**Kick-off: SCARA robot arm for the hire fleet**

A rental firm hires out robot cells to electronics makers, who use them for light assembly and for testing keyboards key by key. It wants a SCARA arm of its own: a robot whose arm swings level, with a tool that goes up, down and round. Units run two shifts indoors, are moved every few weeks and get knocked. We plan 1,200 a year. It is a middle-priced product.

**Work**
- Reach 650 mm, and work as near as 210 mm to the main axis; swing at least 180°.
- Carry 6 kg at the tool mounting, gripper included.
- At least 100°/s at the shoulder and 200°/s at the elbow.
- Repeat a position within ±0.1 mm.
- Lower and raise the tool by at least 65 mm each cycle, and turn it through at least 300°.
- Work heights differ by up to 150 mm between customers. One person resets this at installation with hand tools.
- Press single keys at 19 mm pitch with 1.5 to 5 N, though keyboards differ by up to 8 mm in height.

**Fitting in**
- Cell tables have four M12 tapped holes, 254 × 238 mm apart.
- Headroom is 1,200 mm above the table.
- The existing controller cabinet gives 75 V DC for the drives, 500 W in all, and 24 V and 5 V. Air comes at 6 bar.

**Hire use**
- No more than 80 kg, with a point for a hoist.
- If power or air fails, the tool must not fall or let go of its part.
- An arm that runs past its range must be stopped before its main parts collide.
- Wearing parts must be replaceable with hand tools in the firm's workshop.

Processes and suppliers are open.

## Design

**What the arm has to carry**

The worst case is the arm stretched out. Six kilograms at 650 mm weigh 38 N m on the shoulder (6 × 9.81 × 0.65), and I estimate the moving arm at 23 kg with its centre near 400 mm, another 90 N m. None of this loads the motors, because both main axes are upright. It loads the bearings. The motors only accelerate and brake, and no turning axis needs a holding brake.

Height splits into two needs. The work height changes at installation, while the tool's stroke happens every cycle. One long servo-driven vertical axis could do both, but it would be paid for in every unit and used fully only on moving day. So the carrier that holds the arm slides on a column and is clamped, and a short air stroke works at the tool. The price is that the stroke has only two heights.

**Folding in to 210 mm**

I split the reach into 400 and 250 mm. Folded to 160°, the tool stands √(400² + 250² − 2 × 400 × 250 × cos 20°) = 186 mm from the shoulder. The two links lie at the same level, so the forearm must enter a fork in the upper arm. A straight forearm 51 mm wide would still be inside the 96 mm wide arm 210 mm from the elbow, and the fork would cut half the arm away. I crank the forearm 15° outward and then turn it back to the tool. It now clears the arm's side after 120 mm.

**Two stiff joints**

Repeatability settles the gearing. A planetary gearbox with 3 arc minutes of play would let the tool wander 0.57 mm at 650 mm. Strain wave gears have practically none. Both joints take a 200 W, 3,000 rpm servo and a size 32 cup set:

- Shoulder, 160 to 1: 112°/s, 66 N m continuous and 200 N m peak.
- Elbow, 80 to 1: 225°/s, 35 N m continuous and 105 N m peak. The next ratio, 100 to 1, would give only 180°/s.

The 500-line encoder, read four times a line, resolves 2π × 650 / (2,000 × 160) = 0.013 mm at full reach. Reaching shoulder speed in 0.3 s takes about 40 N m for payload and arm. The geared rotor adds more than that, so the ramp is a matter for test. The shoulder's peak is above its gear's 137 N m rating and is allowed only in starts and stops.

Each shaft is 42CrMo4 and runs in two taper roller bearings, 230 mm apart at the shoulder and 130 mm at the elbow. The 130 N m above makes a pair of about 560 N at the shoulder. Peak torque puts 38 MPa into the 30 mm shaft above the arm. The upper arm's slit root grips it with three M10 screws. At 20 kN each, even counted without their lever, they hold 2 × 60 kN × 0.12 × 15 mm = 216 N m at friction 0.12, against the peak of 200. The forearm's root has only three M5. At 6 kN each they hold 65 N m counted in the same way, against a peak of 105, so that clamp depends on its lever. The lever's share has to be worked out and then tested; if it falls short, the root needs larger screws. The cross pins only set the angle.

**Column and castings**

The column is steel tube, 90 mm across with a 6 mm wall, pressed into a grey iron base. The carrier is a slit barrel squeezed onto it by four M10 bolts. A key in the slit keeps the heading while a screw lifts the carrier 2.5 mm a turn. The eye bolt stands on top of the column, offset toward the arm.

The carrier, links and gear housings are sand-cast A356. Milling the upper arm from a block would start with 19 kg of aluminium (496 × 96 × 150 mm) and turn most of it into chips, and 1,200 a year won't carry die-casting tools this large. Sand casting asks for 1° of draft, cores for the hollow links and machining stock on the faces. Covers, brackets and the box are laser-cut sheet, bent where needed. Shafts and spacers are turned from bar or tube, and pulleys from ready-toothed bar.

**Turning and lowering the tool**

A stepper at the tool would add about 1 kg at full reach. I put it on the carrier and lead three T5 belts from there to the tool. All the large pulleys have 39 teeth, so the tool keeps its heading while the arm moves. The stepper has no feedback; a lost step stays unnoticed until the next homing. How often the controller must check the roll's home flag between jobs is still to be settled.

The tool hangs on a hollow 15 mm ball spline shaft, the quill. A 20 mm air cylinder beside it lifts with 188 N at 6 bar, against 59 N of payload. It stands 62 mm off the quill's axis, which makes up to 11.7 N m. Two angular contact bearings in the yoke pass this to the quill, whose guides are 173 mm apart and take 67 N each. The piston rod floats in the yoke and is not bent.

Since the stroke ends at a fixed height, the key-pressing tip slides 10 mm on a spring. The spring gives 0.22 N/mm, so the key feels 2.0 to 4.2 N.

**When something fails**

Each cylinder port has a pilot-operated blocking elbow that shuts when the air goes, and the gripper closes by its spring. Overtravel switches are normally closed, so a broken lead stops the arm too. The shoulder trips at 101.5° and meets rubber at 102.5°; the castings would meet at 117°.

The elbow is fast and has less room. Within 18° of straight and beyond 133° of fold it may run only at a fifth of its speed, or the stop chain opens.

**Lines, assembly and service**

Two conduits from the cabinet end at a cast case on the carrier. Motor current peaks at 11 A on 13 A contacts. The harness climbs behind the column; coiled air tubes and slack loops of cable cross the joints.

Assembly starts with base, column and carrier. The upper arm goes between the carrier's jaws, and the housing and shaft come down from above. Belts, pulley and lower bearing follow from below. The arm is clamped last, once the end screw has drawn the stack tight; then gear and motor go on. The forearm is built on the bench and fitted in the same way, except that its lower bearing goes in before the pulley. Covers, tool and wiring finish the job.

For new belts, the shoulder's lower bearing slides out downward in its ring, and the 66 mm pulley follows through the 67 mm opening. The arm stays on its shaft.

**Against the brief**

- Reach 650 mm, inner radius 186 mm, swing 200°: met.
- Payload 6 kg: met by the lift force; swinging it at full speed is to be tested. The fitted gripper is weaker: 40 N a jaw with friction of 0.2 lets a part slip at about 1.6 kg. With the usual twofold margin it may carry 0.8 kg, so heavier parts need another gripper.
- Shoulder speed: met, 112°/s. Elbow speed: 225°/s in mid-range, but missed in both end zones at 45°/s. That is the price of stopping a runaway in time, so I ask the rental firm: is 45°/s enough there?
- ±0.1 mm: to be tested.
- Stroke 75 mm, tool turn 360°, height setting 175 mm: met. One person slackens the four clamp bolts and turns the screw by its 14 mm square, 70 turns for the whole way.
- Keys: met for the steady force, 2.0 to 4.2 N over 10 mm, with a 10 mm tip on the 19 mm pitch; the knock as the tip lands is to be tested.
- Table holes: met. Height: met, 1,039 mm with the carrier fully raised.
- 75 V: met. 500 W: met by a limit in the controller. Both servos at full continuous current would draw 2 × 75 × 3.6 = 540 W, and at 11 A each the short peaks would reach 1,650 W. So the controller keeps what the amplifiers draw together to 6.6 A, which is 6.6 × 75 = 495 W, with braking left at full current; the longer ramps are to be tested.
- 24 V and 5 V: voltages met, currents not shown. The stepper takes 2.8 A a phase, the other 24 V parts 1.25 A and the encoders 0.5 A at 5 V; the rental firm must say what the cabinet can give.
- Air: met, cylinder and gripper work at 6 bar.
- Mass: met. The parts add up to about 69 kg, which leaves 11 kg; the robot must still be weighed.
- Hoist point: met, an eye bolt rated for 140 kg. With no brakes, an arm left loose could tip the unbolted robot, so both links are locked before the anchor bolts come out. The arm is swung 90° to the side away from the box, and the forearm folded to 160°. Then one M8 set screw goes down from the carrier's flange into the upper arm, and another from the upper arm into the forearm. A nut holds each screw, up at work and down on a move. If the robot tilts by 15°, the arm's 90 N m turn it with at most 23 N m, or 340 N on the shoulder's screw. Both screws must be up again before the power comes on. How firmly the robot then stands, and how far it tilts on the hoist, is to be tested.
- Tool held on power or air failure: missed as it stands, since it hangs on air trapped in the cylinder, which can leak. In time it would sink, so the cylinder needs a rod lock that a spring closes and air opens, at some cost in length and weight. The length lifts the yoke, so the shoulder's hose manifold, which the yoke only just passes under in the full fold, must rise too; the lock's hold is then to be tested. The part stays gripped, within the 0.8 kg above, since the jaws' spring needs neither air nor current.
- Overrun: to be tested at full speed with 6 kg.
- Two shifts and knocks: not shown. The life of gears, bearings and motor brushes has to be worked out for the customers' cycles, and a knock on the stretched arm tried against gears and clamps.
- Wearing parts: met for belts and key tip. Most bearings and seals are press fits; whether a puller and a vice are enough for them is to be tested.
- Cost: not costed.

The rod lock isn't in the model that follows: its length and seat, and how far the hose manifold must rise, have still to be worked out. I'll hold the model's release for this lock, for the sum on the forearm's clamp, and for the rental firm's answers on the elbow's speed and the cabinet's currents.

design.py (build123d, millimetres) builds the pieces and their assembly, and ends with product, the parts list, where each made piece names the folder of its shop programs. Its other words: bodies: what moves as one, the first standing still; joins: how the copies of a body hold; joints: a tree, each at 0 in the pose drawn; stops: copies that meet at the end of a range; loops: pins that close a linkage; couples: gears, screws, belts and cables; springs: their two ends; cables: drawn only; order: each copy with the way it comes from, and how far; show: about six seconds of the product at work; stands: false if it is held, hung or bolted down; mounted: what a wall, door or bench holds; part_of: the larger machine; in_place: wound, tied or threaded where it sits; yearly: how many are made in a year; spec: the ratings, loads, sizes and flows of such a product; drives: what moves each axis; tools: tool points with their payload; unit: two parts of one bought reducer or screw; tolerances: datums, sizes and fits that matter, by piece. Part 1 of 6:

FILE: design.py
"""SCARA assembly robot: two servo axes on strain wave gears, a belt-driven roll axis and an air stroke."""

import math
from functools import cache
from typing import NamedTuple

from build123d import *

# Heights count from the table that the robot is bolted to, under the shoulder axis; castings keep theirs.
# In the assembly z = 0 is at the tips of the anchor bolts, which are screwed into that table.

# ---------------------------------------------------------------- axes
UPPER_ARM, FOREARM = 400, 250
SHOULDER_POSE, SHOULDER_RANGE = -51, (-100, 100)
ELBOW_POSE, ELBOW_RANGE = 68, (0, 160)
STROKE, STROKE_DOWN = 75, 45
TOOL_POSE = SHOULDER_POSE + 45
CRANK, NOSE_ANGLE = 15, 40  # the forearm leaves the elbow outward and turns back to the quill
SHOULDER_RATIO, ELBOW_RATIO = 160, 80
DRAFT, RING_PRESS = 1, 0.02  # of castings; of outer rings and bushes in their seats

# ---------------------------------------------------------------- base and column
BASE_X, BASE_L, BASE_W, BASE_H, BASE_R = -85, 306, 290, 48, 25
BASE_WALL = 5
ANCHOR_PITCH, ANCHOR_SEAT = (254, 238), 46.5
ANCHOR_L, ANCHOR_WASHER_T = 70, 3
SETTING_HOLE_X = 10
COLUMN_X, COLUMN_D, COLUMN_TOP = -130, 90, 754
COLUMN_WALL, COLUMN_FOOT = 6, 150
TOWER_TOP, TOWER_HALF_L, TOWER_HALF_W, TOWER_RIB = 258, 57, 78, 13  # sizes at its foot
TOWER_REACH = (100, 75)  # of the ribs, at foot and top
TOWER_EDGE_R = 2  # the ribs are cast with round edges
COLUMN_PRESS = 0.09  # in the base's socket, where it holds 1200 N m
COLUMN_PILOT, CLOCK_PIN, CLOCK_PIN_Z, CLOCK_WAY = (89.8, 20), (8, 12), 244, 3  # the foot slips in and finds a pin before the press grips
PLUG_T, PLUG_DEPTH, PLUG_PIN_Z, EYE_X = 8, 26, -25, 27
KEY_W, KEY_H, KEY_SUNK, KEY_Z = 10, 10, 2, (262, 742)
KEY_SCREW_Z = [KEY_Z[0] + 30 + 140 * k for k in range(4)]
SCREW_Y, SCREW_D, SCREW_PITCH, SCREW_Z, SCREW_SQUARE = -75, 20, 2.5, (508, 792), 14
BRACKET_T, BRACKET_W, BRACKET_Y, BRACKET_SCREW_Y = 12, 32, (-97, 30), (-20, 16)
COLLAR_D, COLLAR_H = 30, 11
COLLAR_Z = (COLUMN_TOP + BRACKET_T, COLUMN_TOP - COLLAR_H - 0.6)
NUT_BLOCK, NUT_BLOCK_Z, NUT_BLOCK_PITCH, NUT_PAD_Y = (52, 30, 44), 515, (34, 30), -60

# ---------------------------------------------------------------- carrier
BARREL_R, CARRIER_TOP, SADDLE_TOP, WEB_X = 58, 579, 573, -60
LAND_Z = (348, 484)  # the bore is relieved between these
WAIST_X, WAIST_HALF = -72, 36  # under the flange the barrel narrows to the front, so that the arm can overrun to 117 degrees
LUG_X, LUG_HALF, CLAMP_X, CLAMP_Z = -207, 26, -194, (289, 339, 461, 511)
SLIT_Y, GIB_AT = (-5, 5.5), (-179.5, 545)  # a gib screw keeps the slit's near wall on the key
FLANGE_Z, FLANGE_HALF, FLANGE_X = (527, 547), 84, (-102, 14, 58)
BAND_HALF, BAND_TOP, JAW_Z, JAW_X, LEDGE_Z = 62, 356, (318, 340), 42, 337
FACED_X, CAST_STOCK = -56, 3  # flange and jaw are faced in front of this
STAY_AT, STAY_W, STAY_TOP, STAY_T, STAY_BEND = (4, -68), 14, 836, 6, 10
STAY_TIE_Z = (669.5, 691)  # holes for the tie that anchors the harness
BUFFER, BUFFER_Z, BUFFER_PITCH = (2 * WAIST_HALF, 140, 15), 445, 60  # the arm meets it at 102.5 degrees
HEIGHT_TRAVEL = COLUMN_TOP - CARRIER_TOP
TRANSPORT_SCREW, TRANSPORT_HOLE_D = (8, 40), 9  # two set screws, turned down for a move, lock both links; at work their nuts hold them up
SHOULDER_LOCK, ELBOW_LOCK = (68, 90), (82, 10)  # radius and angle: in the carrier's flange, and in the forearm, which is locked at the end of its fold

# ---------------------------------------------------------------- shoulder and elbow joints, the inside
SHOULDER_TOP, ELBOW_TOP = 668, 632
HOUSING_SQUARE, HOUSING_CORNER = 140, 85
SPIGOT_D, SPIGOT_L, HOUSING_FLOOR, HOUSING_CAVITY, HOUSING_PCD = 62, 13, 20, 88, 76
GEAR_D, GEAR_W, GEAR_PCD, GEAR_PITCH_D, GEAR_SEAT = 110, 14, 100, 81.28, 28  # strain wave cup set, size 32
GEAR_SCREW_COUNT = 12
CUP_DEPTH, CUP_BOSS, CUP_BORE, CUP_PCD, CUP_BOSS_T, WAVE_HUB = 23.8, 52, 26, 40, 6.8, 20.2
HOUSING_PIN, HOUSING_PIN_DEPTH = (8, 20), 9  # two dowels; how deep they stand in carrier and arm
HOUSING_PIN_PLAY, HOUSING_PIN_POSITION = 0.04, 0.03  # the housing slips over them, as on its pilot; the zone that holds each of their holes
UPPER_BEARING, LOWER_BEARING, PULLEY_BEARING = (30, 55, 17), (25, 47, 15), (25, 47, 12)
UPPER_BEARING_Z, SEAL, MOTOR_SEAL, SCREW_SEAL = 3, (35, 52, 7), (15, 26, 7), (6.7, 11, 1)
SLEEVE_RING, SLEEVE_RING_SEAT = (30, 1.5), (32.3, 2)  # the O-ring between shaft and seal sleeve
SPACER_LONG, SPACER_SHORT, SPACER_ELBOW, SPACER_D, SPACER_FLANGE, END_WASHER_T = 14, 6, 10, 32, (38, 1.5), 4
LOWER_SEAL, THIN_SEAL = (SPACER_D, 47, 7), (SPACER_D, 42, 4)  # under and over the lower bearing, which is packed with grease for life
SHIM = (25, 35, 1)  # made up from rings of 0.1 to 1 mm until the taper bearings have no play
CAGE_ROOM = (40, 3)  # the shoulder between the lower bearing and the thin seal
BEARING_RING_D, BEARING_RING_H = (72, 67), (17, CAGE_ROOM[1] + THIN_SEAL[2])  # seat and lip
BEARING_RING_NOSE, BEARING_RING_GROOVE = (55, 6), (71, 8)  # round the lower seal; for the set screw's tip
BEARING_RING_SEATS = (BEARING_RING_D[0] + 0.02, BEARING_RING_D[0] - 0.06)  # it slides into the carrier, and is pressed into the upper arm
SHAFT_NECK, SHAFT_HEAD, SHAFT_PILOT, CONE_PRESS = 38, 21, 5, 0.02
SHOULDER_PIN, ELBOW_PIN = (10, 455), (8, 458)  # diameter, height
PIN_PLAY = (0.1, 1.5)  # across and along the shaft's slot: the pin clocks the link, the stack sets its height, and its clamp carries the torque
MOTOR_SQUARE, MOTOR_FLANGE_T, MOTOR_PCD, MOTOR_SHAFT = 130, 6, 145, 14
MOTOR_FOOT, MOTOR_BODY, MOTOR_CAP = (130, 58), (116, 140), (76, 196)  # diameter, top
POWER_SOCKET, CAP_SOCKET, POWER_SOCKET_ANGLE = (58, 46), (43, 162), -13  # radius of the pad, height
MOTOR_TURN, CAP_TURN = (-90, 180), (-104, 201)  # at shoulder and elbow

# ---------------------------------------------------------------- upper arm
ARM_Z, ARM_W, ARM_WALL = (370, 520), 96, 6
FORK_Z, FORK_R, FORK_FOLD = (422, 507), 36, 31
FOLD_SLOW, FOLD_TRIP, FOLD_STOP = 133, 160.5, 163  # of the elbow: slow zone, overtravel switch and buffer; the castings would meet at 165
BAY_X, BAY_DEPTH, BAY_R = (113, 134, 216), 14, 12  # in the far side; the nose overruns into it
ROOT_BOSS_D, ROOT_BOSS_Z, ARM_RIB_X, IDLER_BOSS_D = 50, 394, 210, 22
ARM_CLAMP_X, ARM_CLAMP_Z, ARM_CLAMP_SEAT = -27, (415, 455, 495), 20  # three M10 at 20 kN hold 590 N m
ARM_HOLE_X, ARM_HOLE_D = (120, 278), 50  # the motor plugs pass them; the grommets are split
ARM_WAY_Z, CLIP_X, CLIP = 470, (175, 232), (25, 30.6, 15, 21)  # the harness's P-clips: bore, outside, width, and from the middle to the screw
FOLD_BUFFER, FOLD_BUFFER_AT, FOLD_POCKET_D = (25, 15, 18), (ARM_RIB_X, 36.8, 440), 32  # the pocket lets it bulge
ELBOW_BUFFER = (12, 78, 10)  # on the fork's edge; the forearm meets it at -16 degrees, and would meet the fork at -30
ARM_COVER_SCREWS = [(x, y) for x in (70, 330) for y in (-42, 42)]
RING_T, SWITCH_R, SWITCH_ANGLES = 3.5, 60, (-33, -13)  # overtravel, open from -2 degrees down; home and slow zone, open from 18 down

# ---------------------------------------------------------------- forearm, x along its first part
FORE_Z, FORE_HALF, FORE_WALL, ROOT_R = (368, 501), 25.5, 6, 32.5
ROOT_Z, SKIRT_X, WEDGE_X = (424, 503), 60, 140
NOSE_TOP, NOSE_HALF, NOSE_BACK, NOSE_TIP, NOSE_ROOF = 529, 27, -100, 25, 10
ROOT_SCREW_X, ROOT_SCREW_Z, ROOT_SLIT = -20, (434, 464, 494), 2
KNEE_LAND, KNEE_SCREWS = (152, -24), [(162, 378), (162, 490)]
TIP_SCREW_Z = (440, 492)
WINDOW = (-97, -32, 380, 517)
HUMP_BACK, HUMP_HALF, HUMP_WALL = -118, 14.5, 5  # behind the nose, over the upper blocking elbow
NOSE_PLATE_T, NOSE_PLATE_BACK, NOSE_PLATE_R = 4, -82, 12
FORE_HOLE, FORE_WAY_PITCH = (130, 20), 6  # its grommet grips two tubes and two leads
CAM_ANGLES, CAM_W, CAM_SCREW_R, CAM_SCREW_ANGLE, CAM_SLOT = (-16, 25), 10, 71, 7, 2.5  # one cam works the elbow's four switches; its slots set it by a degree each way
FOLD_SWITCH_ANGLES = [a - CRANK + CAM_ANGLES[1] for a in (FOLD_SLOW, FOLD_TRIP)]
PLATE_T = 4
QUILL_AT = (FOREARM * math.cos(math.radians(CRANK)), FOREARM * math.sin(math.radians(CRANK)))
NOSE = Pos(*QUILL_AT) * Rot(0, 0, NOSE_ANGLE)

# ---------------------------------------------------------------- roll drive: T5 belts, 10 wide
BELT_PITCH, BELT_W, BELT_Z = 5, 10, (351, 381)
PULLEY_TEETH, PINION_TEETH, PULLEY_FACE = 39, 16, 14  # they leave each long belt 5 mm for its idler to take up
PULLEY_FLANGE, PULLEY_FLANGE_PRESS = (54, 66, 1.5), 0.09
BELT_RING = (57, *PULLEY_FLANGE[1:])  # a spiral ring in a groove of each double pulley is the flange under the arm belt
PULLEY_Z = (BELT_Z[0] - PULLEY_FACE / 2, BELT_Z[1] + PULLEY_FACE / 2)
STEPPER_X, STEPPER_Z, STEPPER_PITCH, STEPPER_PILOT = 87, 331, 47.14, 38.1  # NEMA 23
MOTOR_BRACKET_T, MOTOR_BRACKET_SCREWS = 3, [(28, -38), (28, 38)]
IDLER_D, IDLER_FLANGE, IDLER_BEARING, IDLER_SPACER = 36, 42, (12, 28, 8), (16, 9)
ECCENTRIC, ECCENTRIC_HEAD = 2.5, (17, 5.5)  # half a turn changes a belt's way by 1.7 to 2 mm
ARM_IDLER, FORE_IDLER = (ARM_RIB_X, 16), (138, -2)  # where their screws stand
SLEEVE_BEARING, SLEEVE_BEARING_Z, SPLINE_NUT = (30, 42, 7), (FORE_Z[0], 411), (23, 40)
SLEEVE_FIT, SLEEVE_NIP = SLEEVE_BEARING[0] - 0.01, 0.04  # the bearings slide on g6 and into H7; the plate clamps their outer rings by so much
SLEEVE_HEAD, SLEEVE_SHOULDERS = 4, (34, 38)  # the diameters that the inner and the outer rings bear on
ROLL_KEY, ROLL_KEY_R, ROLL_KEY_Z = (6, 14), 10, 16.5  # one key through the sleeve's wall locks spline nut, sleeve and pulley
ROLL_NUT, ROLL_NUT_PITCH, ROLL_NUT_RELIEF = (30, 45, 7), 1.5, (27.8, 6.5, 9)  # DIN 981 KM 6, sunk in the roll pulley, clamps this and the inner rings
ROLL_FLAG_R, ROLL_FLAG_W, ROLL_FLAG_Z, ROLL_FLAT = (28.5, 56), 10, 357.5, 14  # on the shoulder's pulley, whose angle is the tool's heading
ROLL_FLAG_SCREW_Z, ROLL_FLAG_POSE, ROLL_SWITCH_R, ROLL_SWITCH_ANGLE, ROLL_NUT_Z = 365.5, -85, 51, -105, 338.5

# ---------------------------------------------------------------- stroke and tool
QUILL_D, QUILL_Z, QUILL_BEARING = 15, (270, 632), (10, 26, 8)
QUILL_FIT = QUILL_D - 0.03  # f7
QUILL_BORE = 4  # from end to end, for the gripper's air
CYLINDER_S, CYLINDER_L, CYLINDER_NOSE, GUIDE_S, GUIDE_D, GUIDE_TOP = -62, 60 + STROKE, 22, -28, 6, 698
CYLINDER_PAD, CYLINDER_SEAT_D = (30, 2), 34  # cast under the nose's roof, and faced off square to the quill's bores: the cylinder's shoulder bears there
YOKE_Z, YOKE_H, YOKE_W, YOKE_S, YOKE_ARM, YOKE_FLOOR = 600, 26, 40, (-74, -38, 22), 10, 4
YOKE_CAP_T, YOKE_CAP_PCD = 5, 33
ROD_BUSH, ROD_BUSH_FLANGE, ROD_FLOAT = (8.1, 10.5), (16, 2), (0.5, 0.2)  # the piston rod floats in the yoke, across and along
BUSH, BUSH_OVERSIZE = (15, 21, 15), (0.01, 0.03)  # sold r6 for an H7 seat, where its bore closes to H7
BUSH_HOLDER, BUSH_HOLDER_PRESS = (44, 12, 25, 28), 0.06  # head diameter and height, shank diameter and length
BUSH_HOLDER_NECK = (24.6, 8)  # the forearm grips the shank only from 5 under the bush, so its seat keeps its size
TOOL_Z, TOOL_FLANGE, TOOL_HUB, TOOL_PCD, TOOL_SET_Z = 258, (50, 12), (32, 37), 41, 26
TOOL_LUG, TOOL_CLAMP_AT, TOOL_SLIT = (-23, 9), (-18, 29.5), (3, 21, 1.5)  # the clamp's tip and half width; its slit's width and foot, and the cross slit
TOOL_PILOT, TOOL_PIN = (25, 3), (4, 10)
AIR_RING, AIR_RING_SEAT = (6, 1.5), (9, 1.15)
JAW_AT, JAW_TRAVEL, JAW_END = 9, (-1, 5), -61
ROD_HOLDER, KEY_ROD, ROD_SOCKET, ROD_TIP = (19, 21), (5, 132), 14, (10, 35)
TIP_TRAVEL, TIP_GUIDE, TIP_PIN, TIP_PIN_AT = 10, 12, (2, 8), (2.4, 4)  # the tip slides on the rod
TIP_SPRING, TIP_WIRE, TIP_COILS = (4.5, 20, 29), 0.4, 17  # outside, fitted and free: 2 to 4.2 N on the key

# ---------------------------------------------------------------- covers, box and air
SHEET, SHEET_R = 1.2, 2  # cut edges are broken 0.2 before coating: tumbled, or brushed on the three large covers
COVER_Z, COVER_X, COVER_APEX, COVER_NOSE_R = (174, 262, 352, 365), (-100, -42, -23, -12, 123), 146, 130
COVER_SCREWS = [(-88, 343), (26, 347)]
LOUVRE_X, LOUVRE_Z, LOUVRE, LOUVRE_PITCH, LOUVRES = 85, 222, (57, 3.5), 10, 10
PANEL_Y, PANEL_T = -82, 4
PANEL_X, PANEL_Z, PANEL_RIB_W = (-162, -112), (270, 302), 18  # its screws: box and valves rise with the carrier
PANEL_SCREWS = [(x, z) for x in PANEL_X for z in PANEL_Z]
BOX_AT, BOX, BOX_RETURN, LID_PITCH = (-127, 244), (120, 172, 89), 18, (102, 154)
GLANDS = [(x, z) for z in (28, 62) for x in (-38, 0, 38)]
BOARD, BOARD_Y, BOARD_PITCH, BOARD_STANDOFF = (96, 80, 1.6), 27, (86, 70), 16  # its pins clear the panel screws by 5.9
STRIP_AT, STRIP_PITCH, EARTH_AT = (0, -42), 20, (42, -36)
VALVE_AT, VALVE_HOLES = (-238, 180), [(9, -8), (9, 8)]
CASE_X, CASE_HALF, CASE_WALL, CASE_SEAT, CASE_STOCK = -249, 20, 4, 26, 4  # behind the panel, round the wiring side of all three connectors: inner half width, and the faced side
CASE_Z, CASE_DEPTH, CASE_BOSS = (134, 186, 208, 335), (104, 48), (11, 13)  # deep below and shallow above
CASE_SCREWS = [(x, z) for x in (-18, 18) for z in (141, 272)]
CASE_GLAND_Z, CASE_GLAND_DEPTH = 268, 57  # one in the panel, one in the case's floor
HOOD_AT, HOOD_DEPTH = (CASE_X, 308), 40
HOOD, ENCODER_HOOD = (44, 35, 34), (38, 29, 28)  # flange, pitch of the screws, hole
INLET_Z, INLET_DEPTHS = 160, (33, 79)  # of the controller's power and encoder connectors
DUMP_Z, DUMP_DEPTH, DUMP_HOLES = 226, 30, [(-17.5, 9), (17.5, 9)]  # on the case's faced side
REGULATOR_AT, REGULATOR_PITCH = (-300, 278), 18
MANIFOLD, MANIFOLD_R, MANIFOLD_LANE = (80, 34, 40), 90, -9
MANIFOLD_PORTS = [(21, 10), (39, 22), (57, 34)]  # each passage: outlet along the block, inlet height
HOSE_BRACKET_W, HOSE_BRACKET_T, MANIFOLD_LIFT = 18, 5, (10, 30)  # over the motor flange at shoulder and elbow; the raised yoke passes under the first
MANIFOLD_SCREW_Y, MANIFOLD_SCREW_Z, MANIFOLD_STUD_X = 7, (21, 34), (8, 74)
LIMIT_R, HOME_R, LIMIT_TRIP, LIMIT_LOBE, LIMIT_SLOT = 37, 24, 101.5, 30, 6  # an overtravel switch stays made for the lobe's 30 degrees
LIMIT_POSTS, LIMIT_POST_L, LIMIT_PLATE_T = [(-40, -30), (-40, 30)], 20, 3
FLAG_T, FLAG_HUB_L, FLAG_PIN, FLAG_PIN_R = 2, 10, (3, 20), 8.5

UP = (Align.CENTER, Align.CENTER, Align.MIN)
CUT = Mode.SUBTRACT
DOWNWARD, UPWARD = (0, 0, -1), (0, 0, 1)
COARSE = {3: 0.5, 4: 0.7, 5: 0.8, 6: 1, 8: 1.25, 10: 1.5, 12: 1.75, 20: 2.5}
TAP_DRILL = {3: 2.5, 4: 3.3, 5: 4.2, 6: 5, 8: 6.8, 10: 8.5, 12: 10.2, 20: 17.5}


# ================================================================ features
class Holes(NamedTuple):
    """Like holes: their mouths, the way they go in, and a counterbore or spot face (diameter, depth)."""
    at: list
    way: tuple
    d: float
    depth: float
    kind: str = "drill"  # or "tap", "ream"
    blind: bool = False
    sunk: tuple = ()
    over: float = 0  # metal that stands above the mouth
    pitch: float = 0  # of a fine thread

    @property
    def lead(self):
        return self.pitch or COARSE.get(self.d, 0)

    @property
    def core(self):
        return self.d - self.pitch if self.pitch else TAP_DRILL[self.d]


def drill(*sets):
    for h in sets:
        top = -h.over
        side = [(h.sunk[0] / 2, top), (h.sunk[0] / 2, h.sunk[1]), (h.d / 2, h.sunk[1])] if h.sunk else [(h.d / 2, top)]
        side.append((h.d / 2, h.depth))
        if h.blind and h.kind == "tap":
            side += [(h.core / 2, h.depth), (h.core / 2, h.depth + 2 * h.lead)]
        if h.blind and h.kind == "ream":
            side += [(h.d / 2 - 0.1, h.depth), (h.d / 2 - 0.1, h.depth + 0.5)]
        point = side[-1][0] * math.tan(math.radians(20)) if h.blind else 0
        tool = Solid.revolve(half_section([(0, top), *side, (0, side[-1][1] + point)]), 360, Axis.Z)
        add([Plane(p, z_dir=h.way) * tool for p in h.at], mode=CUT)


def half_section(points):
    return Face(Wire.make_polygon([(r, 0, z) for r, z in points]))


def spin(points, mode=Mode.ADD):
    """Revolves a half section of (radius, height) about z."""
    revolve(half_section(points), Axis.Z, mode=mode)


def round_bar(d, z0, z1, at=(0, 0), mode=Mode.ADD):
    with Locations((*at, z0)):
        Cylinder(d / 2, z1 - z0, align=UP, mode=mode)


def cross_bar(d, start, way, length, mode=Mode.ADD):
    with Locations(Plane(start, z_dir=way)):
        Cylinder(d / 2, length, align=UP, mode=mode)


def block(x0, x1, y0, y1, z0, z1, mode=Mode.ADD):
    with Locations((x0, y0, z0)):
        Box(x1 - x0, y1 - y0, z1 - z0, align=Align.MIN, mode=mode)


def outline(points, radius=0):
    """A closed outline; a point's third number is its own corner radius."""
    area = sum(a[0] * b[1] - b[0] * a[1] for a, b in zip(points, points[1:] + points[:1]))
    points = points if area > 0 else points[::-1]
    with BuildSketch() as sketch:
        Polygon(*[p[:2] for p in points], align=None)
        for p in points:
            if r := p[2] if len(p) > 2 else radius:
                fillet(sketch.vertices().sort_by_distance((*p[:2], 0))[0], r)
    return sketch.sketch


def oblong(x0, x1, y0, y1, radius=0):
    return outline([(x0, y0), (x1, y0), (x1, y1), (x0, y1)], radius)


def slot(length, width, angle=0):
    with BuildSketch() as plan:
        SlotOverall(length, width, angle)
    return plan.sketch


def sector(inner, outer, start, end):
    with BuildSketch() as plan:
        Circle(outer)
        add(outline([(0, 0), *[polar(2 * outer, start + (end - start) * k / 3) for k in range(4)]]), mode=Mode.INTERSECT)
        Circle(inner, mode=CUT)
    return plan.sketch


def hexagon(flats):
    return outline(ring_of(flats / math.sqrt(3), 6))


def raise_plan(plan, z0, z1, taper=0, mode=Mode.ADD):
    extrude(Pos(0, 0, z0) * plan, abs(z1 - z0), dir=(0, 0, math.copysign(1, z1 - z0)), taper=taper, mode=mode)


def widen_side(side, half, taper=0, mode=Mode.ADD):
    """Extrudes a side view (x, z) both ways along y."""
    extrude(Plane.XZ * side, half, both=True, taper=taper, mode=mode)


def strip(points, t, radius):
    """Section of a bent sheet that lies to the right of the points; a point's third number is its own bend radius."""
    ways = [(Vector(*b[:2]) - Vector(*a[:2])).normalized() for a, b in zip(points, points[1:])]
    left, right = [], []
    for p, before, after in zip(points, ways[:1] + ways, ways + ways[-1:]):
        out = (before + after).cross(Vector(0, 0, 1)) * (t / (1 + before.dot(after)))
        turn, r = before.cross(after).Z, p[2] if len(p) > 2 else radius
        inner, outer = (r, r + t) if abs(turn) > 1e-6 else (0, 0)
        left.append((p[0], p[1], inner if turn > 0 else outer))
        right.append((p[0] + out.X, p[1] + out.Y, outer if turn > 0 else inner))
    return outline(left + right[::-1])


def ring_of(radius, count, start=0):
    return [polar(radius, start + 360 * k / count) for k in range(count)]


def polar(radius, angle):
    return radius * math.cos(math.radians(angle)), radius * math.sin(math.radians(angle))


def grid(pitch, centre=(0, 0)):
    return [(centre[0] + i * pitch[0] / 2, centre[1] + j * pitch[1] / 2) for i in (-1, 1) for j in (-1, 1)]


def level(points, z):
    return [(*p, z) for p in points]


def on_nose(s, n, z=0):
    return tuple((NOSE * Pos(s, n, z)).position)


def sleeve(bore, d, length, edge=0.3):
    """A plain ring with its edges broken."""
    with BuildPart() as ring:
        Cylinder(d / 2, length, align=UP)
        Hole(bore / 2)
        chamfer(ring.edges().filter_by(GeomType.CIRCLE), edge)
    return ring.part


def bore_mouth(d, z, way, at=(0, 0), size=0.8):
    """Lead-in chamfer of an upright bore that goes in along way (1 or -1)."""
    with Locations(Plane((*at, z), z_dir=(0, 0, way))):
        Cone(d / 2 + size, d / 2 - 1, size + 1, align=UP, mode=CUT)


# ================================================================ base and column
ANCHORS = grid(ANCHOR_PITCH, (BASE_X, 0))
ANCHOR_HOLES = Holes(level(ANCHORS, BASE_H), DOWNWARD, 14, BASE_H, sunk=(39, BASE_H - ANCHOR_SEAT))
SETTING_HOLE = Holes([(SETTING_HOLE_X, 0, BASE_H)], DOWNWARD, 18, BASE_WALL)
COLUMN_L, COLUMN_FIT, KEY_FIT = COLUMN_TOP - PLUG_T - COLUMN_FOOT, COLUMN_D - 0.05, KEY_W - 0.05
COLUMN_SOCKET = COLUMN_FIT - COLUMN_PRESS
CLOCK_PIN_HOLE = Holes([(COLUMN_X - COLUMN_D / 2 + CLOCK_WAY - 0.2 - CLOCK_PIN[1], 0, CLOCK_PIN_Z)], (1, 0, 0), *CLOCK_PIN, "ream")


def base_plan(inset=0):
    return oblong(BASE_X - BASE_L / 2 + inset, BASE_X + BASE_L / 2 - inset, inset - BASE_W / 2, BASE_W / 2 - inset, BASE_R - inset)


def base_form():
    """The outside as cast: a plate, and a tower with four ribs."""
    foot, top = TOWER_REACH
    end, rib = foot + 8, TOWER_HALF_W - TOWER_RIB
    half = [(end, -TOWER_HALF_W), (end, -rib), (TOWER_HALF_L, -rib, 6), (TOWER_HALF_L, rib, 6), (end, rib), (end, TOWER_HALF_W)]
    with BuildPart() as tower:
        raise_plan(outline(half + [(-p[0], -p[1], *p[2:]) for p in half]), BASE_H, TOWER_TOP, DRAFT)
        widen_side(outline([(-foot, BASE_H), (foot, BASE_H), (top, TOWER_TOP), (-top, TOWER_TOP)]), BASE_W, mode=Mode.INTERSECT)
        fillet([e for e in tower.edges() if e.length > TOWER_TOP - BASE_H and abs(e.center().X) > top], TOWER_EDGE_R)
    with BuildPart() as form:
        raise_plan(base_plan(), 0, BASE_H, 1.5 * DRAFT)
        fillet(form.edges().group_by(Axis.Z)[-1], 3)
        add(Pos(COLUMN_X, 0) * tower.part)
        fillet(form.faces().filter_by(Plane.XY).sort_by(Axis.Z)[1].inner_wires()[0].edges(), 3)
    return form.part


def base_room():
    """The hollow under the plate and in the tower."""
    l, w, roof = TOWER_HALF_L - BASE_WALL, TOWER_HALF_W - BASE_WALL, BASE_H - BASE_WALL
    with BuildPart() as room:
        raise_plan(base_plan(BASE_WALL + 1), 0, roof)
        for x, y in ANCHORS:
            raise_plan(Pos(x + math.copysign(10, x - BASE_X), y + math.copysign(10, y)) * oblong(-25, 25, -25, 25, 15), 0, roof, mode=CUT)
        for side in (-1, 1):
            with Locations((BASE_X, side * (w + 2.5), 14)):
                Box(BASE_L, 5, roof, align=UP, mode=CUT)
            with Locations((COLUMN_X + side * (l + 2.5), 0, 14)):
                Box(5, BASE_W, roof, align=UP, mode=CUT)
        fillet(room.edges().group_by(Axis.Z)[-1], 3)
        raise_plan(oblong(COLUMN_X - l, COLUMN_X + l, -w, w, 10), roof - 4, TOWER_TOP - 7, DRAFT)
        round_bar(COLUMN_D + 14, COLUMN_FOOT - 7, TOWER_TOP, (COLUMN_X, 0), CUT)
        round_bar(COLUMN_D - 14, COLUMN_FOOT - 8, TOWER_TOP, (COLUMN_X, 0))
    return room.part


def make_base():
    with BuildPart() as base:
        add(base_form())
        add(base_room(), mode=CUT)
        round_bar(COLUMN_SOCKET, COLUMN_FOOT, TOWER_TOP, (COLUMN_X, 0), CUT)
        bore_mouth(COLUMN_SOCKET, TOWER_TOP, -1, (COLUMN_X, 0))
        drill(ANCHOR_HOLES, SETTING_HOLE, CLOCK_PIN_HOLE)
    return base.part


KEY_TAPS = Holes([(KEY_SUNK - COLUMN_D / 2, 0, z - COLUMN_FOOT) for z in KEY_SCREW_Z], (1, 0, 0), 4, COLUMN_WALL - KEY_SUNK + 0.5, "tap")
COLUMN_PIN_HOLE = Holes([(0, -COLUMN_D / 2, COLUMN_L + PLUG_T + PLUG_PIN_Z)], (0, 1, 0), 8, COLUMN_D)
KEYWAY_Z = (KEY_Z[0] - COLUMN_FOOT, KEY_Z[1] - COLUMN_FOOT)


def keyway_plan(width):
    with BuildSketch() as plan:
        SlotCenterPoint((0, sum(KEYWAY_Z) / 2), (0, KEYWAY_Z[1] - KEY_W / 2), width)
    return plan.sketch


def clock_way_plan():
    """Open at the column's foot."""
    reach = CLOCK_PIN_Z - COLUMN_FOOT + CLOCK_PIN[0]
    return Pos(0, (reach - CLOCK_PIN[0]) / 2) * slot(reach + CLOCK_PIN[0], CLOCK_PIN[0] + 0.04, 90)


def column_profile():
    bore, pilot, r = COLUMN_D / 2 - COLUMN_WALL, COLUMN_PILOT[0] / 2, COLUMN_FIT / 2
    return [(bore, 0), (pilot - 1, 0), (pilot, 1), (pilot, COLUMN_PILOT[1]), (r, COLUMN_PILOT[1]), (r, COLUMN_L), (bore, COLUMN_L)]


def make_column():
    with BuildPart() as column:
        spin(column_profile())
        extrude(Plane.YZ.offset(CLOCK_WAY - COLUMN_D / 2) * clock_way_plan(), -CLOCK_WAY - 1, mode=CUT)
        extrude(Plane.YZ.offset(KEY_SUNK - COLUMN_D / 2) * keyway_plan(KEY_W), -KEY_SUNK - 1, mode=CUT)
        drill(KEY_TAPS, COLUMN_PIN_HOLE)
    return column.part


KEY_HOLES = Holes([(0, z - COLUMN_FOOT, KEY_H) for z in KEY_SCREW_Z], DOWNWARD, 4.5, KEY_H, sunk=(7.5, 4.5))


def make_column_key():
    with BuildPart() as key:
        extrude(keyway_plan(KEY_FIT), KEY_H)
        drill(KEY_HOLES)
    return key.part


PLUG_TAPS = Holes([(0, y, 0) for y in BRACKET_SCREW_Y], DOWNWARD, 8, 16, "tap", True)
EYE_TAP = Holes([(EYE_X, 0, 0)], DOWNWARD, 8, 15, "tap", True)
PLUG_PIN_HOLE = Holes([(0, COLUMN_WALL - COLUMN_D / 2, PLUG_PIN_Z)], (0, 1, 0), 8, COLUMN_D - 2 * COLUMN_WALL)


def make_column_plug():
    with BuildPart() as plug:
        round_bar(COLUMN_D - 0.4, -PLUG_T, 0)
        round_bar(COLUMN_D - 2 * COLUMN_WALL - 0.3, -PLUG_T - PLUG_DEPTH, -PLUG_T)
        rims = plug.edges().filter_by(GeomType.CIRCLE).group_by(Axis.Z)
        chamfer(rims[0] + rims[-1], 1)
        drill(PLUG_TAPS, EYE_TAP, PLUG_PIN_HOLE)
    return plug.part


SCREW_JOURNAL = Holes([(0, SCREW_Y, BRACKET_T)], DOWNWARD, SCREW_D, BRACKET_T, "ream")
SCREW_BRACKET_HOLES = Holes([(0, y, BRACKET_T) for y in BRACKET_SCREW_Y], DOWNWARD, 9, BRACKET_T)


def make_screw_bracket():
    half, (front, back) = BRACKET_W / 2, BRACKET_Y
    with BuildPart() as bracket:
        extrude(outline([(-half, front), (half, front), (half, -50), (9, -35), (9, back), (-half, back)], 3), BRACKET_T)
        drill(SCREW_JOURNAL, SCREW_BRACKET_HOLES)
    return bracket.part


SCREW_L, SCREW_THREAD, SCREW_NECK, SQUARE_L = SCREW_Z[1] - SCREW_Z[0], 212, (16.4, 6), 14
SCREW_PIN_HOLES = Holes([(-SCREW_D / 2, 0, z + COLLAR_H / 2 - SCREW_Z[0]) for z in COLLAR_Z], (1, 0, 0), 5, SCREW_D)


def screw_profile():
    r, journal, neck = SCREW_D / 2, SCREW_D / 2 - 0.04, SCREW_NECK[0] / 2
    return [(0, 0), (neck, 0), (r, r - neck), (r, SCREW_THREAD), (neck, SCREW_THREAD), (neck, SCREW_THREAD + SCREW_NECK[1]),
            (journal, SCREW_THREAD + SCREW_NECK[1]), (journal, SCREW_L - 1), (journal - 1, SCREW_L), (0, SCREW_L)]


def make_height_screw():
    with BuildPart() as screw:
        spin(screw_profile())
        with Locations((0, 0, SCREW_L - SQUARE_L)), PolarLocations(SCREW_SQUARE, 4):
            Box(SCREW_SQUARE, SCREW_D, SQUARE_L, align=UP, mode=CUT)
        drill(SCREW_PIN_HOLES)
    return screw.part


COLLAR_PIN_HOLE = Holes([(-COLLAR_D / 2, 0, COLLAR_H / 2)], (1, 0, 0), 5, COLLAR_D)


def make_screw_collar():
    with BuildPart() as collar:
        add(sleeve(SCREW_D + 0.05, COLLAR_D, COLLAR_H, 0.5))
        drill(COLLAR_PIN_HOLE)
    return collar.part


NUT_BLOCK_TAP = Holes([(0, NUT_BLOCK[2] / 2, NUT_PAD_Y - SCREW_Y)], (0, -1, 0), SCREW_D, NUT_BLOCK[2], "tap")
NUT_BLOCK_HOLES = Holes(level(grid(NUT_BLOCK_PITCH), NUT_BLOCK[1]), DOWNWARD, 6.6, NUT_BLOCK[1], sunk=(11, 4))


def make_nut_block():
    with BuildPart() as nut:
        Box(NUT_BLOCK[0], NUT_BLOCK[2], NUT_BLOCK[1], align=UP)
        drill(NUT_BLOCK_TAP, NUT_BLOCK_HOLES)
    return nut.part


# ================================================================ carrier
SHOULDER_BEARING_Z = PULLEY_Z[1] - 2 * PULLEY_BEARING[2] - 2 * SPACER_LONG - SHIM[2]  # back of the lower bearing
HOUSING_SCREWS, HOUSING_PINS = ring_of(HOUSING_PCD / 2, 6, 30), ring_of(HOUSING_PCD / 2, 2, 120)
ROLL_SWITCH_AT = polar(ROLL_SWITCH_R, ROLL_SWITCH_ANGLE)
CLAMP_HOLES = Holes([(CLAMP_X, -LUG_HALF, z) for z in CLAMP_Z], (0, 1, 0), 11, LUG_HALF, sunk=(21, 1), over=14)
CLAMP_TAPS = Holes([(CLAMP_X, LUG_HALF, z) for z in CLAMP_Z], (0, -1, 0), 10, LUG_HALF, "tap")
NUT_PAD_TAPS = Holes([(x, NUT_PAD_Y, z) for x, z in grid(NUT_BLOCK_PITCH, (COLUMN_X, NUT_BLOCK_Z))], (0, 1, 0), 6, 11, "tap", True)
PANEL_TAPS = Holes([(x, -BAND_HALF, z) for x, z in PANEL_SCREWS], (0, 1, 0), 6, 12, "tap", True)
COVER_TAPS = [Holes([(COVER_SCREWS[0][0], s * BAND_HALF, COVER_SCREWS[0][1])], (0, -s, 0), 4, 9, "tap", True) for s in (-1, 1)]
FLANGE_TAPS = Holes(level(HOUSING_SCREWS, FLANGE_Z[1]), DOWNWARD, 6, FLANGE_Z[1] - FLANGE_Z[0], "tap")
STAY_TAP = Holes([(*STAY_AT, FLANGE_Z[1])], DOWNWARD, 5, 12, "tap", True)
FLANGE_LOCK_TAP = Holes([(*polar(*SHOULDER_LOCK), FLANGE_Z[1])], DOWNWARD, TRANSPORT_SCREW[0], FLANGE_Z[1] - FLANGE_Z[0], "tap")
JAW_TAPS = Holes(level(MOTOR_BRACKET_SCREWS + LIMIT_POSTS, JAW_Z[0]), UPWARD, 5, 11, "tap", True)

FLANGE_PIN_HOLES = Holes(level(HOUSING_PINS, FLANGE_Z[1]), DOWNWARD, HOUSING_PIN[0], HOUSING_PIN_DEPTH, "ream", True)
GIB_TAP = Holes([(GIB_AT[0], LUG_HALF, GIB_AT[1])], (0, -1, 0), 6, LUG_HALF - SLIT_Y[1] + 0.5, "tap", sunk=(16, 1), over=16)
RING_SET_TAP = Holes([(0, BAND_HALF, SHOULDER_BEARING_Z - BEARING_RING_H[0] / 2)], (0, -1, 0), 8, BAND_HALF - BEARING_RING_D[0] / 2 + 1, "tap")
BUFFER_TAPS = Holes([(WAIST_X, 0, BUFFER_Z + s * BUFFER_PITCH / 2) for s in (-1, 1)], (-1, 0, 0), 5, 8.5, "tap")
ROLL_SWITCH_TAP = Holes([(*ROLL_SWITCH_AT, JAW_Z[0])], UPWARD, 8, JAW_Z[1] - JAW_Z[0], "tap", sunk=(12, 6), pitch=1)


def barrel_plan(r, front, corner=0, blend=0, half=0):
    """Round behind the column, with flat sides in front of it; the front leans back from the parting. blend: into the clamp's lug; half: of a narrower front."""
    half = half or r
    x = front - half * math.tan(math.radians(DRAFT))
    reach = Vector(x - COLUMN_X, half)
    u, v = polar(r, math.degrees(math.atan2(half, reach.X) + math.acos(r / reach.length)))
    with BuildSketch() as plan:
        with Locations((COLUMN_X, 0)):
            Circle(r)
        add(outline([(COLUMN_X + u, -v), (x, -half, corner), (front, 0), (x, half, corner), (COLUMN_X + u, v)]))
        if blend:
            add(oblong(LUG_X + 4, COLUMN_X, -LUG_HALF, LUG_HALF))
            fillet(plan.vertices().filter_by_position(Axis.X, LUG_X + 5, COLUMN_X - 30), blend)
    return plan.sketch


def drafted_slab(plan, x0, x1, z0, z1):
    """A plan between two heights, with draft away from the parting y = 0."""
    with BuildPart() as slab:
        raise_plan(plan, z0 - 1, z1 + 1)
        widen_side(oblong(x0, x1, z0, z1), 100, DRAFT, Mode.INTERSECT)
    return slab.part


def carrier_form():
    """The outside as cast, with its machining stock."""
    foot, (back, corner, front) = TOWER_TOP - CAST_STOCK - 1, FLANGE_X
    flange = [(back, -FLANGE_HALF, 4), (corner, -FLANGE_HALF, 8), (front, -36, 20), (front + 1, 0), (front, 36, 20), (corner, FLANGE_HALF, 8), (back, FLANGE_HALF, 4)]
    wide = BAND_HALF + 2
    with BuildPart() as form:
        add(drafted_slab(barrel_plan(BARREL_R, WAIST_X, 3, 4, WAIST_HALF), -250, 0, foot, SADDLE_TOP))
        add(drafted_slab(barrel_plan(BARREL_R, WEB_X, 3, 4), -250, 0, FLANGE_Z[0], SADDLE_TOP))
        with BuildSketch() as boss:
            with Locations((COLUMN_X, 0)):
                Circle(BARREL_R - 3)
        add(drafted_slab(boss.sketch, -250, 0, SADDLE_TOP - 10, CARRIER_TOP + CAST_STOCK + 1))
        widen_side(oblong(LUG_X, COLUMN_X - 30, foot, SADDLE_TOP, 4), LUG_HALF, DRAFT)
        add(drafted_slab(outline(flange), back + 0.5, 100, FLANGE_Z[0], FLANGE_Z[1] + CAST_STOCK))
        add(drafted_slab(barrel_plan(wide, WEB_X + 2, blend=4), -250, 0, JAW_Z[0] - CAST_STOCK, BAND_TOP))
        widen_side(oblong(WEB_X - 10, JAW_X, JAW_Z[0] - CAST_STOCK, JAW_Z[1]), wide, DRAFT)
        pad = oblong(COLUMN_X - 28, COLUMN_X + 27, NUT_BLOCK_Z - 25, NUT_BLOCK_Z + 25, 4)
        extrude(Plane.XZ.offset(40) * pad, -NUT_PAD_Y + 2 - 40, taper=DRAFT)
        for x in PANEL_X:
            rib = oblong(x - PANEL_RIB_W / 2, x + PANEL_RIB_W / 2, TOWER_TOP + 2, JAW_Z[0] + 4, 4)
            extrude(Plane.XZ.offset(36) * rib, wide - 0.5 - 36, taper=DRAFT)
    return form.part


def carrier_room():
    """The hollow between the two lands of the column's bore."""
    with BuildPart() as room:
        round_bar(2 * BARREL_R - 16, *LAND_Z, (COLUMN_X, 0))
        fillet(room.edges().group_by(Axis.Z)[0] + room.edges().group_by(Axis.Z)[-1], 3)
    return room.part


def bearing_ring_seat(at, z, d):
    """z: the back of the bearing."""
    deep, lip = BEARING_RING_H
    round_bar(d, z - deep, z, at, CUT)
    round_bar(BEARING_RING_D[1], z, z + lip + 3, at, CUT)
    bore_mouth(d, z - deep, 1, at)


def make_carrier():
    with BuildPart() as carrier:
        add(carrier_form())
        add(carrier_room(), mode=CUT)
        block(-250, 0, -100, 100, TOWER_TOP - 10, TOWER_TOP, CUT)
        block(-250, 0, -100, 100, CARRIER_TOP, CARRIER_TOP + 10, CUT)
        block(FACED_X, 100, -100, 100, FLANGE_Z[1], FLANGE_Z[1] + 10, CUT)
        block(FACED_X, 100, -100, 100, JAW_Z[0] - 10, JAW_Z[0], CUT)
        for side in (-1, 1):
            block(LUG_X, 100, *sorted((side * BAND_HALF, side * 70)), TOWER_TOP, BAND_TOP + 5, CUT)
            extrude(Plane.XZ.offset(side * (BAND_HALF - 5)) * oblong(FACED_X, 100, LEDGE_Z, LEDGE_Z + 10, 4), side * 10, mode=CUT)
        block(COLUMN_X - 29, COLUMN_X + 27.5, -70, NUT_PAD_Y, NUT_BLOCK_Z - 26, NUT_BLOCK_Z + 26, CUT)
        round_bar(COLUMN_D, TOWER_TOP, CARRIER_TOP, (COLUMN_X, 0), CUT)
        bore_mouth(COLUMN_D, TOWER_TOP, 1, (COLUMN_X, 0))
        bore_mouth(COLUMN_D, CARRIER_TOP, -1, (COLUMN_X, 0))
        block(LUG_X - 1, COLUMN_X, *SLIT_Y, TOWER_TOP, CARRIER_TOP, CUT)  # the clamp's slit, which the key runs in
        round_bar(SPIGOT_D, FLANGE_Z[0] - 1, FLANGE_Z[1], mode=CUT)
        bore_mouth(SPIGOT_D, FLANGE_Z[1], -1)
        bearing_ring_seat((0, 0), SHOULDER_BEARING_Z, BEARING_RING_SEATS[0])
        x, y = ROLL_SWITCH_AT  # a flat for its nut
        extrude(Plane.XZ.offset(-y - 9) * oblong(x - 13, x + 13, ROLL_NUT_Z, ROLL_NUT_Z + 10, 4), 30, mode=CUT)
        drill(CLAMP_HOLES, CLAMP_TAPS, NUT_PAD_TAPS, PANEL_TAPS, *COVER_TAPS, FLANGE_TAPS, FLANGE_PIN_HOLES, STAY_TAP, JAW_TAPS, GIB_TAP, RING_SET_TAP, BUFFER_TAPS, ROLL_SWITCH_TAP, FLANGE_LOCK_TAP)
    return carrier.part


BUFFER_HOLES = Holes([(0, s * BUFFER_PITCH / 2, BUFFER[2]) for s in (-1, 1)], DOWNWARD, 5.5, BUFFER[2])


def make_shoulder_buffer():  # NBR of 80 Shore A
    with BuildPart() as buffer:
        with BuildSketch():
            RectangleRounded(*BUFFER[:2], 4)
        extrude(amount=BUFFER[2])
        drill(BUFFER_HOLES)
    return buffer.part


STAY_HOLE = Holes([(0, 0, STAY_T)], DOWNWARD, 5.5, STAY_T)
STAY_TIE_HOLES = Holes([(0, -FLANGE_HALF - STAY_AT[1] - STAY_T, z - FLANGE_Z[1]) for z in STAY_TIE_Z], (0, 1, 0), 4.5, STAY_T)


def make_cable_stay():
    reach, tall = FLANGE_HALF + STAY_AT[1] + STAY_T, STAY_TOP - FLANGE_Z[1]
    with BuildPart() as stay:
        extrude(Plane.YZ * strip([(STAY_T - reach, tall), (STAY_T - reach, STAY_T), (10, STAY_T)], STAY_T, STAY_BEND), STAY_W / 2, both=True)
        fillet(stay.edges().filter_by(Axis.Y).group_by(Axis.Z)[-1], 5)
        drill(STAY_HOLE, STAY_TIE_HOLES)
    return stay.part

# ================================================================ shoulder and elbow joints
class Housing(NamedTuple):
    height: float
    flange: float
    neck_r: float
    neck_h: float
    flare_r: float
    plug_angle: float
    plug_z: float

    @property
    def plug_r(self):
        return self.neck_r + (self.plug_z > self.neck_h) * 3 - 2


ELBOW_FOOT = ARM_Z[1] + RING_T
SHOULDER_HOUSING = Housing(SHOULDER_TOP - FLANGE_Z[1], 34, 54, 43, 78, -80, 30)
ELBOW_HOUSING = Housing(ELBOW_TOP - ELBOW_FOOT, 17, 50, 45, 68, 45, 55)
GEAR_SCREW_GAP = ELBOW_HOUSING.plug_angle % (360 / GEAR_SCREW_COUNT)  # half way between two gear screws; the elbow's grease plug lies in such a gap, clear of their holes
GEAR_SCREWS = ring_of(GEAR_PCD / 2, GEAR_SCREW_COUNT, GEAR_SCREW_GAP - 180 / GEAR_SCREW_COUNT)
MOTOR_SCREWS, CUP_SCREWS = ring_of(MOTOR_PCD / 2, 4, 45), ring_of(CUP_PCD / 2, 8, 22.5)
HOUSING_HOLES = Holes(level(HOUSING_SCREWS, 0), UPWARD, 6.6, HOUSING_FLOOR)
HOUSING_PIN_HOLES = Holes(level(HOUSING_PINS, 0), UPWARD, HOUSING_PIN[0] + HOUSING_PIN_PLAY, HOUSING_PIN[1] - HOUSING_PIN_DEPTH + 1, "ream", True)


def housing_holes(h):
    """Taps for the motor, the circular spline and the grease plug."""
    x, y = polar(1, h.plug_angle)
    return (Holes(level(MOTOR_SCREWS, h.height), DOWNWARD, 8, 17, "tap", h.flange > 20),
            Holes(level(GEAR_SCREWS, h.height - GEAR_SEAT), DOWNWARD, 5, 13, "tap", True),
            Holes([(x * (h.plug_r + 8), y * (h.plug_r + 8), h.plug_z)], (-x, -y, 0), 12, h.plug_r + 9 - HOUSING_CAVITY / 2, "tap", sunk=(27, 8), over=2, pitch=1.5))


def housing_form(h):
    """The outside as cast: a neck that flares into a square flange with cut corners."""
    half, under = HOUSING_SQUARE / 2, h.height - h.flange
    cut = HOUSING_CORNER * math.sqrt(2) - half
    corners = [(half, -cut), (half, cut), (cut, half), (-cut, half)]
    with BuildPart() as form:
        spin([(0, 0), (h.neck_r, 0), (h.neck_r + 1, h.neck_h), (h.flare_r, under), (100, under), (100, h.height), (0, h.height)])
        fillet(form.edges().filter_by(GeomType.CIRCLE).filter_by_position(Axis.Z, h.neck_h - 1, h.neck_h + 1), 30)
        raise_plan(outline(corners + [(-x, -y) for x, y in corners], 5), h.height, 0, DRAFT, Mode.INTERSECT)
    return form.part


def housing(h):
    seal_z = SEAL[2] - SPIGOT_L
    with BuildPart() as body:
        add(housing_form(h))
        spin([(0, 0), (SPIGOT_D / 2 - 0.02, 0), (SPIGOT_D / 2 - 0.02, 0.8 - SPIGOT_L), (SPIGOT_D / 2 - 0.82, -SPIGOT_L), (0, -SPIGOT_L)])
        round_bar(GEAR_D, h.height - GEAR_SEAT, h.height, mode=CUT)
        round_bar(HOUSING_CAVITY, HOUSING_FLOOR, h.height, mode=CUT)
        round_bar(UPPER_BEARING[1] - RING_PRESS, UPPER_BEARING_Z, h.height, mode=CUT)
        round_bar(SEAL[1] - 4, seal_z, h.height, mode=CUT)
        round_bar(SEAL[1], -SPIGOT_L, seal_z, mode=CUT)
        bore_mouth(GEAR_D, h.height, -1, size=1)
        bore_mouth(UPPER_BEARING[1], HOUSING_FLOOR, -1)
        bore_mouth(SEAL[1], -SPIGOT_L, 1)
        drill(HOUSING_HOLES, HOUSING_PIN_HOLES, *housing_holes(h))
    return body.part


def make_shoulder_housing():
    return housing(SHOULDER_HOUSING)


def make_elbow_housing():
    return housing(ELBOW_HOUSING)


class Shaft(NamedTuple):
    """Heights above the table."""
    face: float
    bearing: float
    step: float
    end: float
    pin: tuple


PULLEY_BEARING_Z = (PULLEY_Z[1] - 2 * PULLEY_BEARING[2] - SPACER_LONG, PULLEY_Z[1] - PULLEY_BEARING[2])
ELBOW_BEARING_Z = ROOT_Z[0] - SPACER_ELBOW - SHIM[2]  # back of the lower bearing
STACK_END = (SHOULDER_BEARING_Z - LOWER_BEARING[2], PULLEY_BEARING_Z[0])
SHOULDER_SHAFT = Shaft(SHOULDER_TOP - GEAR_SEAT - CUP_DEPTH, FLANGE_Z[1] + HOUSING_FLOOR, ROOT_BOSS_Z + 1, STACK_END[0] + 1, SHOULDER_PIN)
ELBOW_SHAFT = Shaft(ELBOW_TOP - GEAR_SEAT - CUP_DEPTH, ELBOW_FOOT + HOUSING_FLOOR, ROOT_Z[0] + 1, STACK_END[1] + 1, ELBOW_PIN)


FLAG_Z = STACK_END[0] - FLAG_HUB_L - FLAG_T
FLAG_PIN_Z = FLAG_Z - 0.5


def shaft_holes(s):
    """Taps for the end screw and the flexspline, and at the shoulder the hole for the flag's pin."""
    pin = Holes([(FLAG_PIN_R, 0, s.end)], UPWARD, FLAG_PIN[0], FLAG_PIN_Z + FLAG_PIN[1] - s.end, "ream", True)
    return Holes([(0, 0, s.end)], UPWARD, 8, 18, "tap", True), Holes(level(CUP_SCREWS, s.face), DOWNWARD, 8, 15.5, "tap", True), *[pin] * (s is SHOULDER_SHAFT)


def pin_slot(s):
    """Its outline on the plane y = 0."""
    d, z = s.pin
    return Plane.XZ * Pos(0, z) * slot(d + PIN_PLAY[1], d + PIN_PLAY[0], 90)


def shaft_steps(s):
    """Diameters and heights, from the end up. The cones' seats are m5, except the shoulder's lower one, which comes off for the belts."""
    seat, lower = s.bearing - UPPER_BEARING[2], ELBOW_BEARING_Z - LOWER_BEARING[2]
    end = [(LOWER_BEARING[0], s.end, lower), (LOWER_BEARING[0] + CONE_PRESS, lower, s.step)] if s is ELBOW_SHAFT else [(LOWER_BEARING[0], s.end, s.step)]
    return [*end, (UPPER_BEARING[0] - 0.02, s.step, seat), (UPPER_BEARING[0] + CONE_PRESS, seat, s.bearing), (SHAFT_NECK, s.bearing, s.face - SHAFT_HEAD),
            (CUP_BOSS, s.face - SHAFT_HEAD, s.face), (CUP_BORE - 0.02, s.face, s.face + SHAFT_PILOT)]


def joint_shaft(s):
    with BuildPart() as shaft:
        for d, z0, z1 in shaft_steps(s):
            round_bar(d, z0, z1)
        rims = shaft.edges().filter_by(GeomType.CIRCLE)
        chamfer([rims.filter_by_position(Axis.Z, z - 0.1, z + 0.1).sort_by(SortBy.RADIUS)[-1] for z in (s.end, s.step, s.face - SHAFT_HEAD, s.face + SHAFT_PILOT)], 0.8)
        extrude(pin_slot(s), UPPER_BEARING[0], both=True, mode=CUT)
        drill(*shaft_holes(s))
    return shaft.part


def make_shoulder_shaft():
    return joint_shaft(SHOULDER_SHAFT)


def make_elbow_shaft():
    return joint_shaft(ELBOW_SHAFT)


BEARING_RING_TAPS = Holes(level(ring_of(31, 2, 90), -BEARING_RING_H[0]), UPWARD, 5, 9, "tap", True)  # for a puller


def make_bearing_ring():
    """Holds a joint's lower bearing between two seals. It slides out of the carrier's jaw as one, and the pulley after it, for a change of belts."""
    (d, through), (deep, lip), (nose, long), (neck, wide) = BEARING_RING_D, BEARING_RING_H, BEARING_RING_NOSE, BEARING_RING_GROOVE
    with BuildPart() as ring:
        round_bar(d, -deep, 0)
        round_bar(through - 0.4, 0, lip)
        round_bar(nose, -deep - long, -deep)
        chamfer(ring.edges().filter_by(GeomType.CIRCLE).group_by(SortBy.RADIUS)[-1], 0.5)
        spin([(neck / 2, (-deep - wide) / 2), (d, (-deep - wide) / 2), (d, (wide - deep) / 2), (neck / 2, (wide - deep) / 2)], CUT)
        Hole(CAGE_ROOM[0] / 2)
        round_bar(THIN_SEAL[1], CAGE_ROOM[1], lip, mode=CUT)
        round_bar(LOWER_BEARING[1] - RING_PRESS, -deep - long, 0, mode=CUT)
        bore_mouth(LOWER_BEARING[1], -deep - long, 1)
        bore_mouth(THIN_SEAL[1], lip, -1, size=0.5)
        drill(BEARING_RING_TAPS)
    return ring.part


def seal_sleeve(length):
    """The joint seal runs on it; the stack clamps it, and an O-ring in its upper end shuts the way along the shaft."""
    with BuildPart() as ring:
        add(sleeve(UPPER_BEARING[0] + 0.05, SEAL[0], length))
        round_bar(SLEEVE_RING_SEAT[0], length - SLEEVE_RING_SEAT[1], length, mode=CUT)
    return ring.part


def make_shoulder_sleeve():
    return seal_sleeve(FLANGE_Z[1] + UPPER_BEARING_Z - ARM_Z[1])


def make_elbow_sleeve():
    return seal_sleeve(ELBOW_FOOT + UPPER_BEARING_Z - ROOT_Z[1])


def make_long_spacer():
    return sleeve(LOWER_BEARING[0] + 0.1, SPACER_D, SPACER_LONG)


def make_pulley_spacer():
    """Under the elbow's lower bearing; the lower seal runs on it."""
    return sleeve(LOWER_BEARING[0] + 0.1, SPACER_D, SPACER_ELBOW)


def flanged_spacer(length):
    """Its flange carries a link's root."""
    with BuildPart() as spacer:
        round_bar(SPACER_D, 0, length)
        round_bar(SPACER_FLANGE[0], length - SPACER_FLANGE[1], length)
        Hole(LOWER_BEARING[0] / 2 + 0.05)
        rims = spacer.edges().filter_by(GeomType.CIRCLE).group_by(Axis.Z)
        chamfer(rims[0] + rims[-1], 0.3)
    return spacer.part


def make_short_spacer():
    return flanged_spacer(SPACER_SHORT)


def make_root_spacer():
    """Over the elbow's lower bearing; the thin seal runs on it."""
    return flanged_spacer(SPACER_ELBOW)


def make_end_washer():
    return sleeve(8.5, SPACER_D - 0.4, END_WASHER_T)


FLAG_HUB_HOLE = Holes([(FLAG_PIN_R, 0, FLAG_HUB_L)], DOWNWARD, FLAG_PIN[0] + 0.2, FLAG_HUB_L)
FLAG_PIN_HOLE = Holes([(FLAG_PIN_R, 0, FLAG_T)], DOWNWARD, FLAG_PIN[0] + 0.05, FLAG_T)


def make_flag_hub():
    """Ends the shoulder's stack; the lower seal runs on it."""
    with BuildPart() as hub:
        add(sleeve(8.5, SPACER_D, FLAG_HUB_L))
        drill(FLAG_HUB_HOLE)
    return hub.part


def make_limit_flag():
    """The half disc covers the home switch on one side of zero only, so the controller knows which way to search; the lobe works the overtravel switches."""
    with BuildPart() as flag:
        with BuildSketch():
            Circle(SPACER_D / 2)
            add(sector(10, HOME_R + 5, 90, 270))
            add(sector(10, LIMIT_R + 5, 180 - LIMIT_LOBE / 2, 180 + LIMIT_LOBE / 2))
            Circle(4.1, mode=CUT)
        extrude(amount=FLAG_T)
        drill(FLAG_PIN_HOLE)
    return flag.part


LIMIT_ANGLE = 180 - LIMIT_TRIP - LIMIT_LOBE / 2
LIMIT_SWITCHES = [(LIMIT_R, LIMIT_ANGLE), (HOME_R, -90), (LIMIT_R, -LIMIT_ANGLE)]  # radius and angle


def make_limit_plate():
    with BuildPart() as plate:
        extrude(outline([(-48, -42), (28, -42), (28, -14), (-14, -14), (-14, 14), (28, 14), (28, 42), (-48, 42)], 4), LIMIT_PLATE_T)
        with Locations(*LIMIT_POSTS):
            Hole(2.75)
        with BuildSketch(), Locations(*[Location(polar(r, a), a) for r, a in LIMIT_SWITCHES]):
            SlotCenterToCenter(LIMIT_SLOT, 8.4, 90)
        extrude(amount=LIMIT_PLATE_T, mode=CUT)
    return plate.part


SWITCH_RING_HOLES = [Holes(level(at, RING_T), DOWNWARD, d, RING_T) for at, d in ((HOUSING_SCREWS, 6.6), (HOUSING_PINS, HOUSING_PIN[0] + 0.1))]
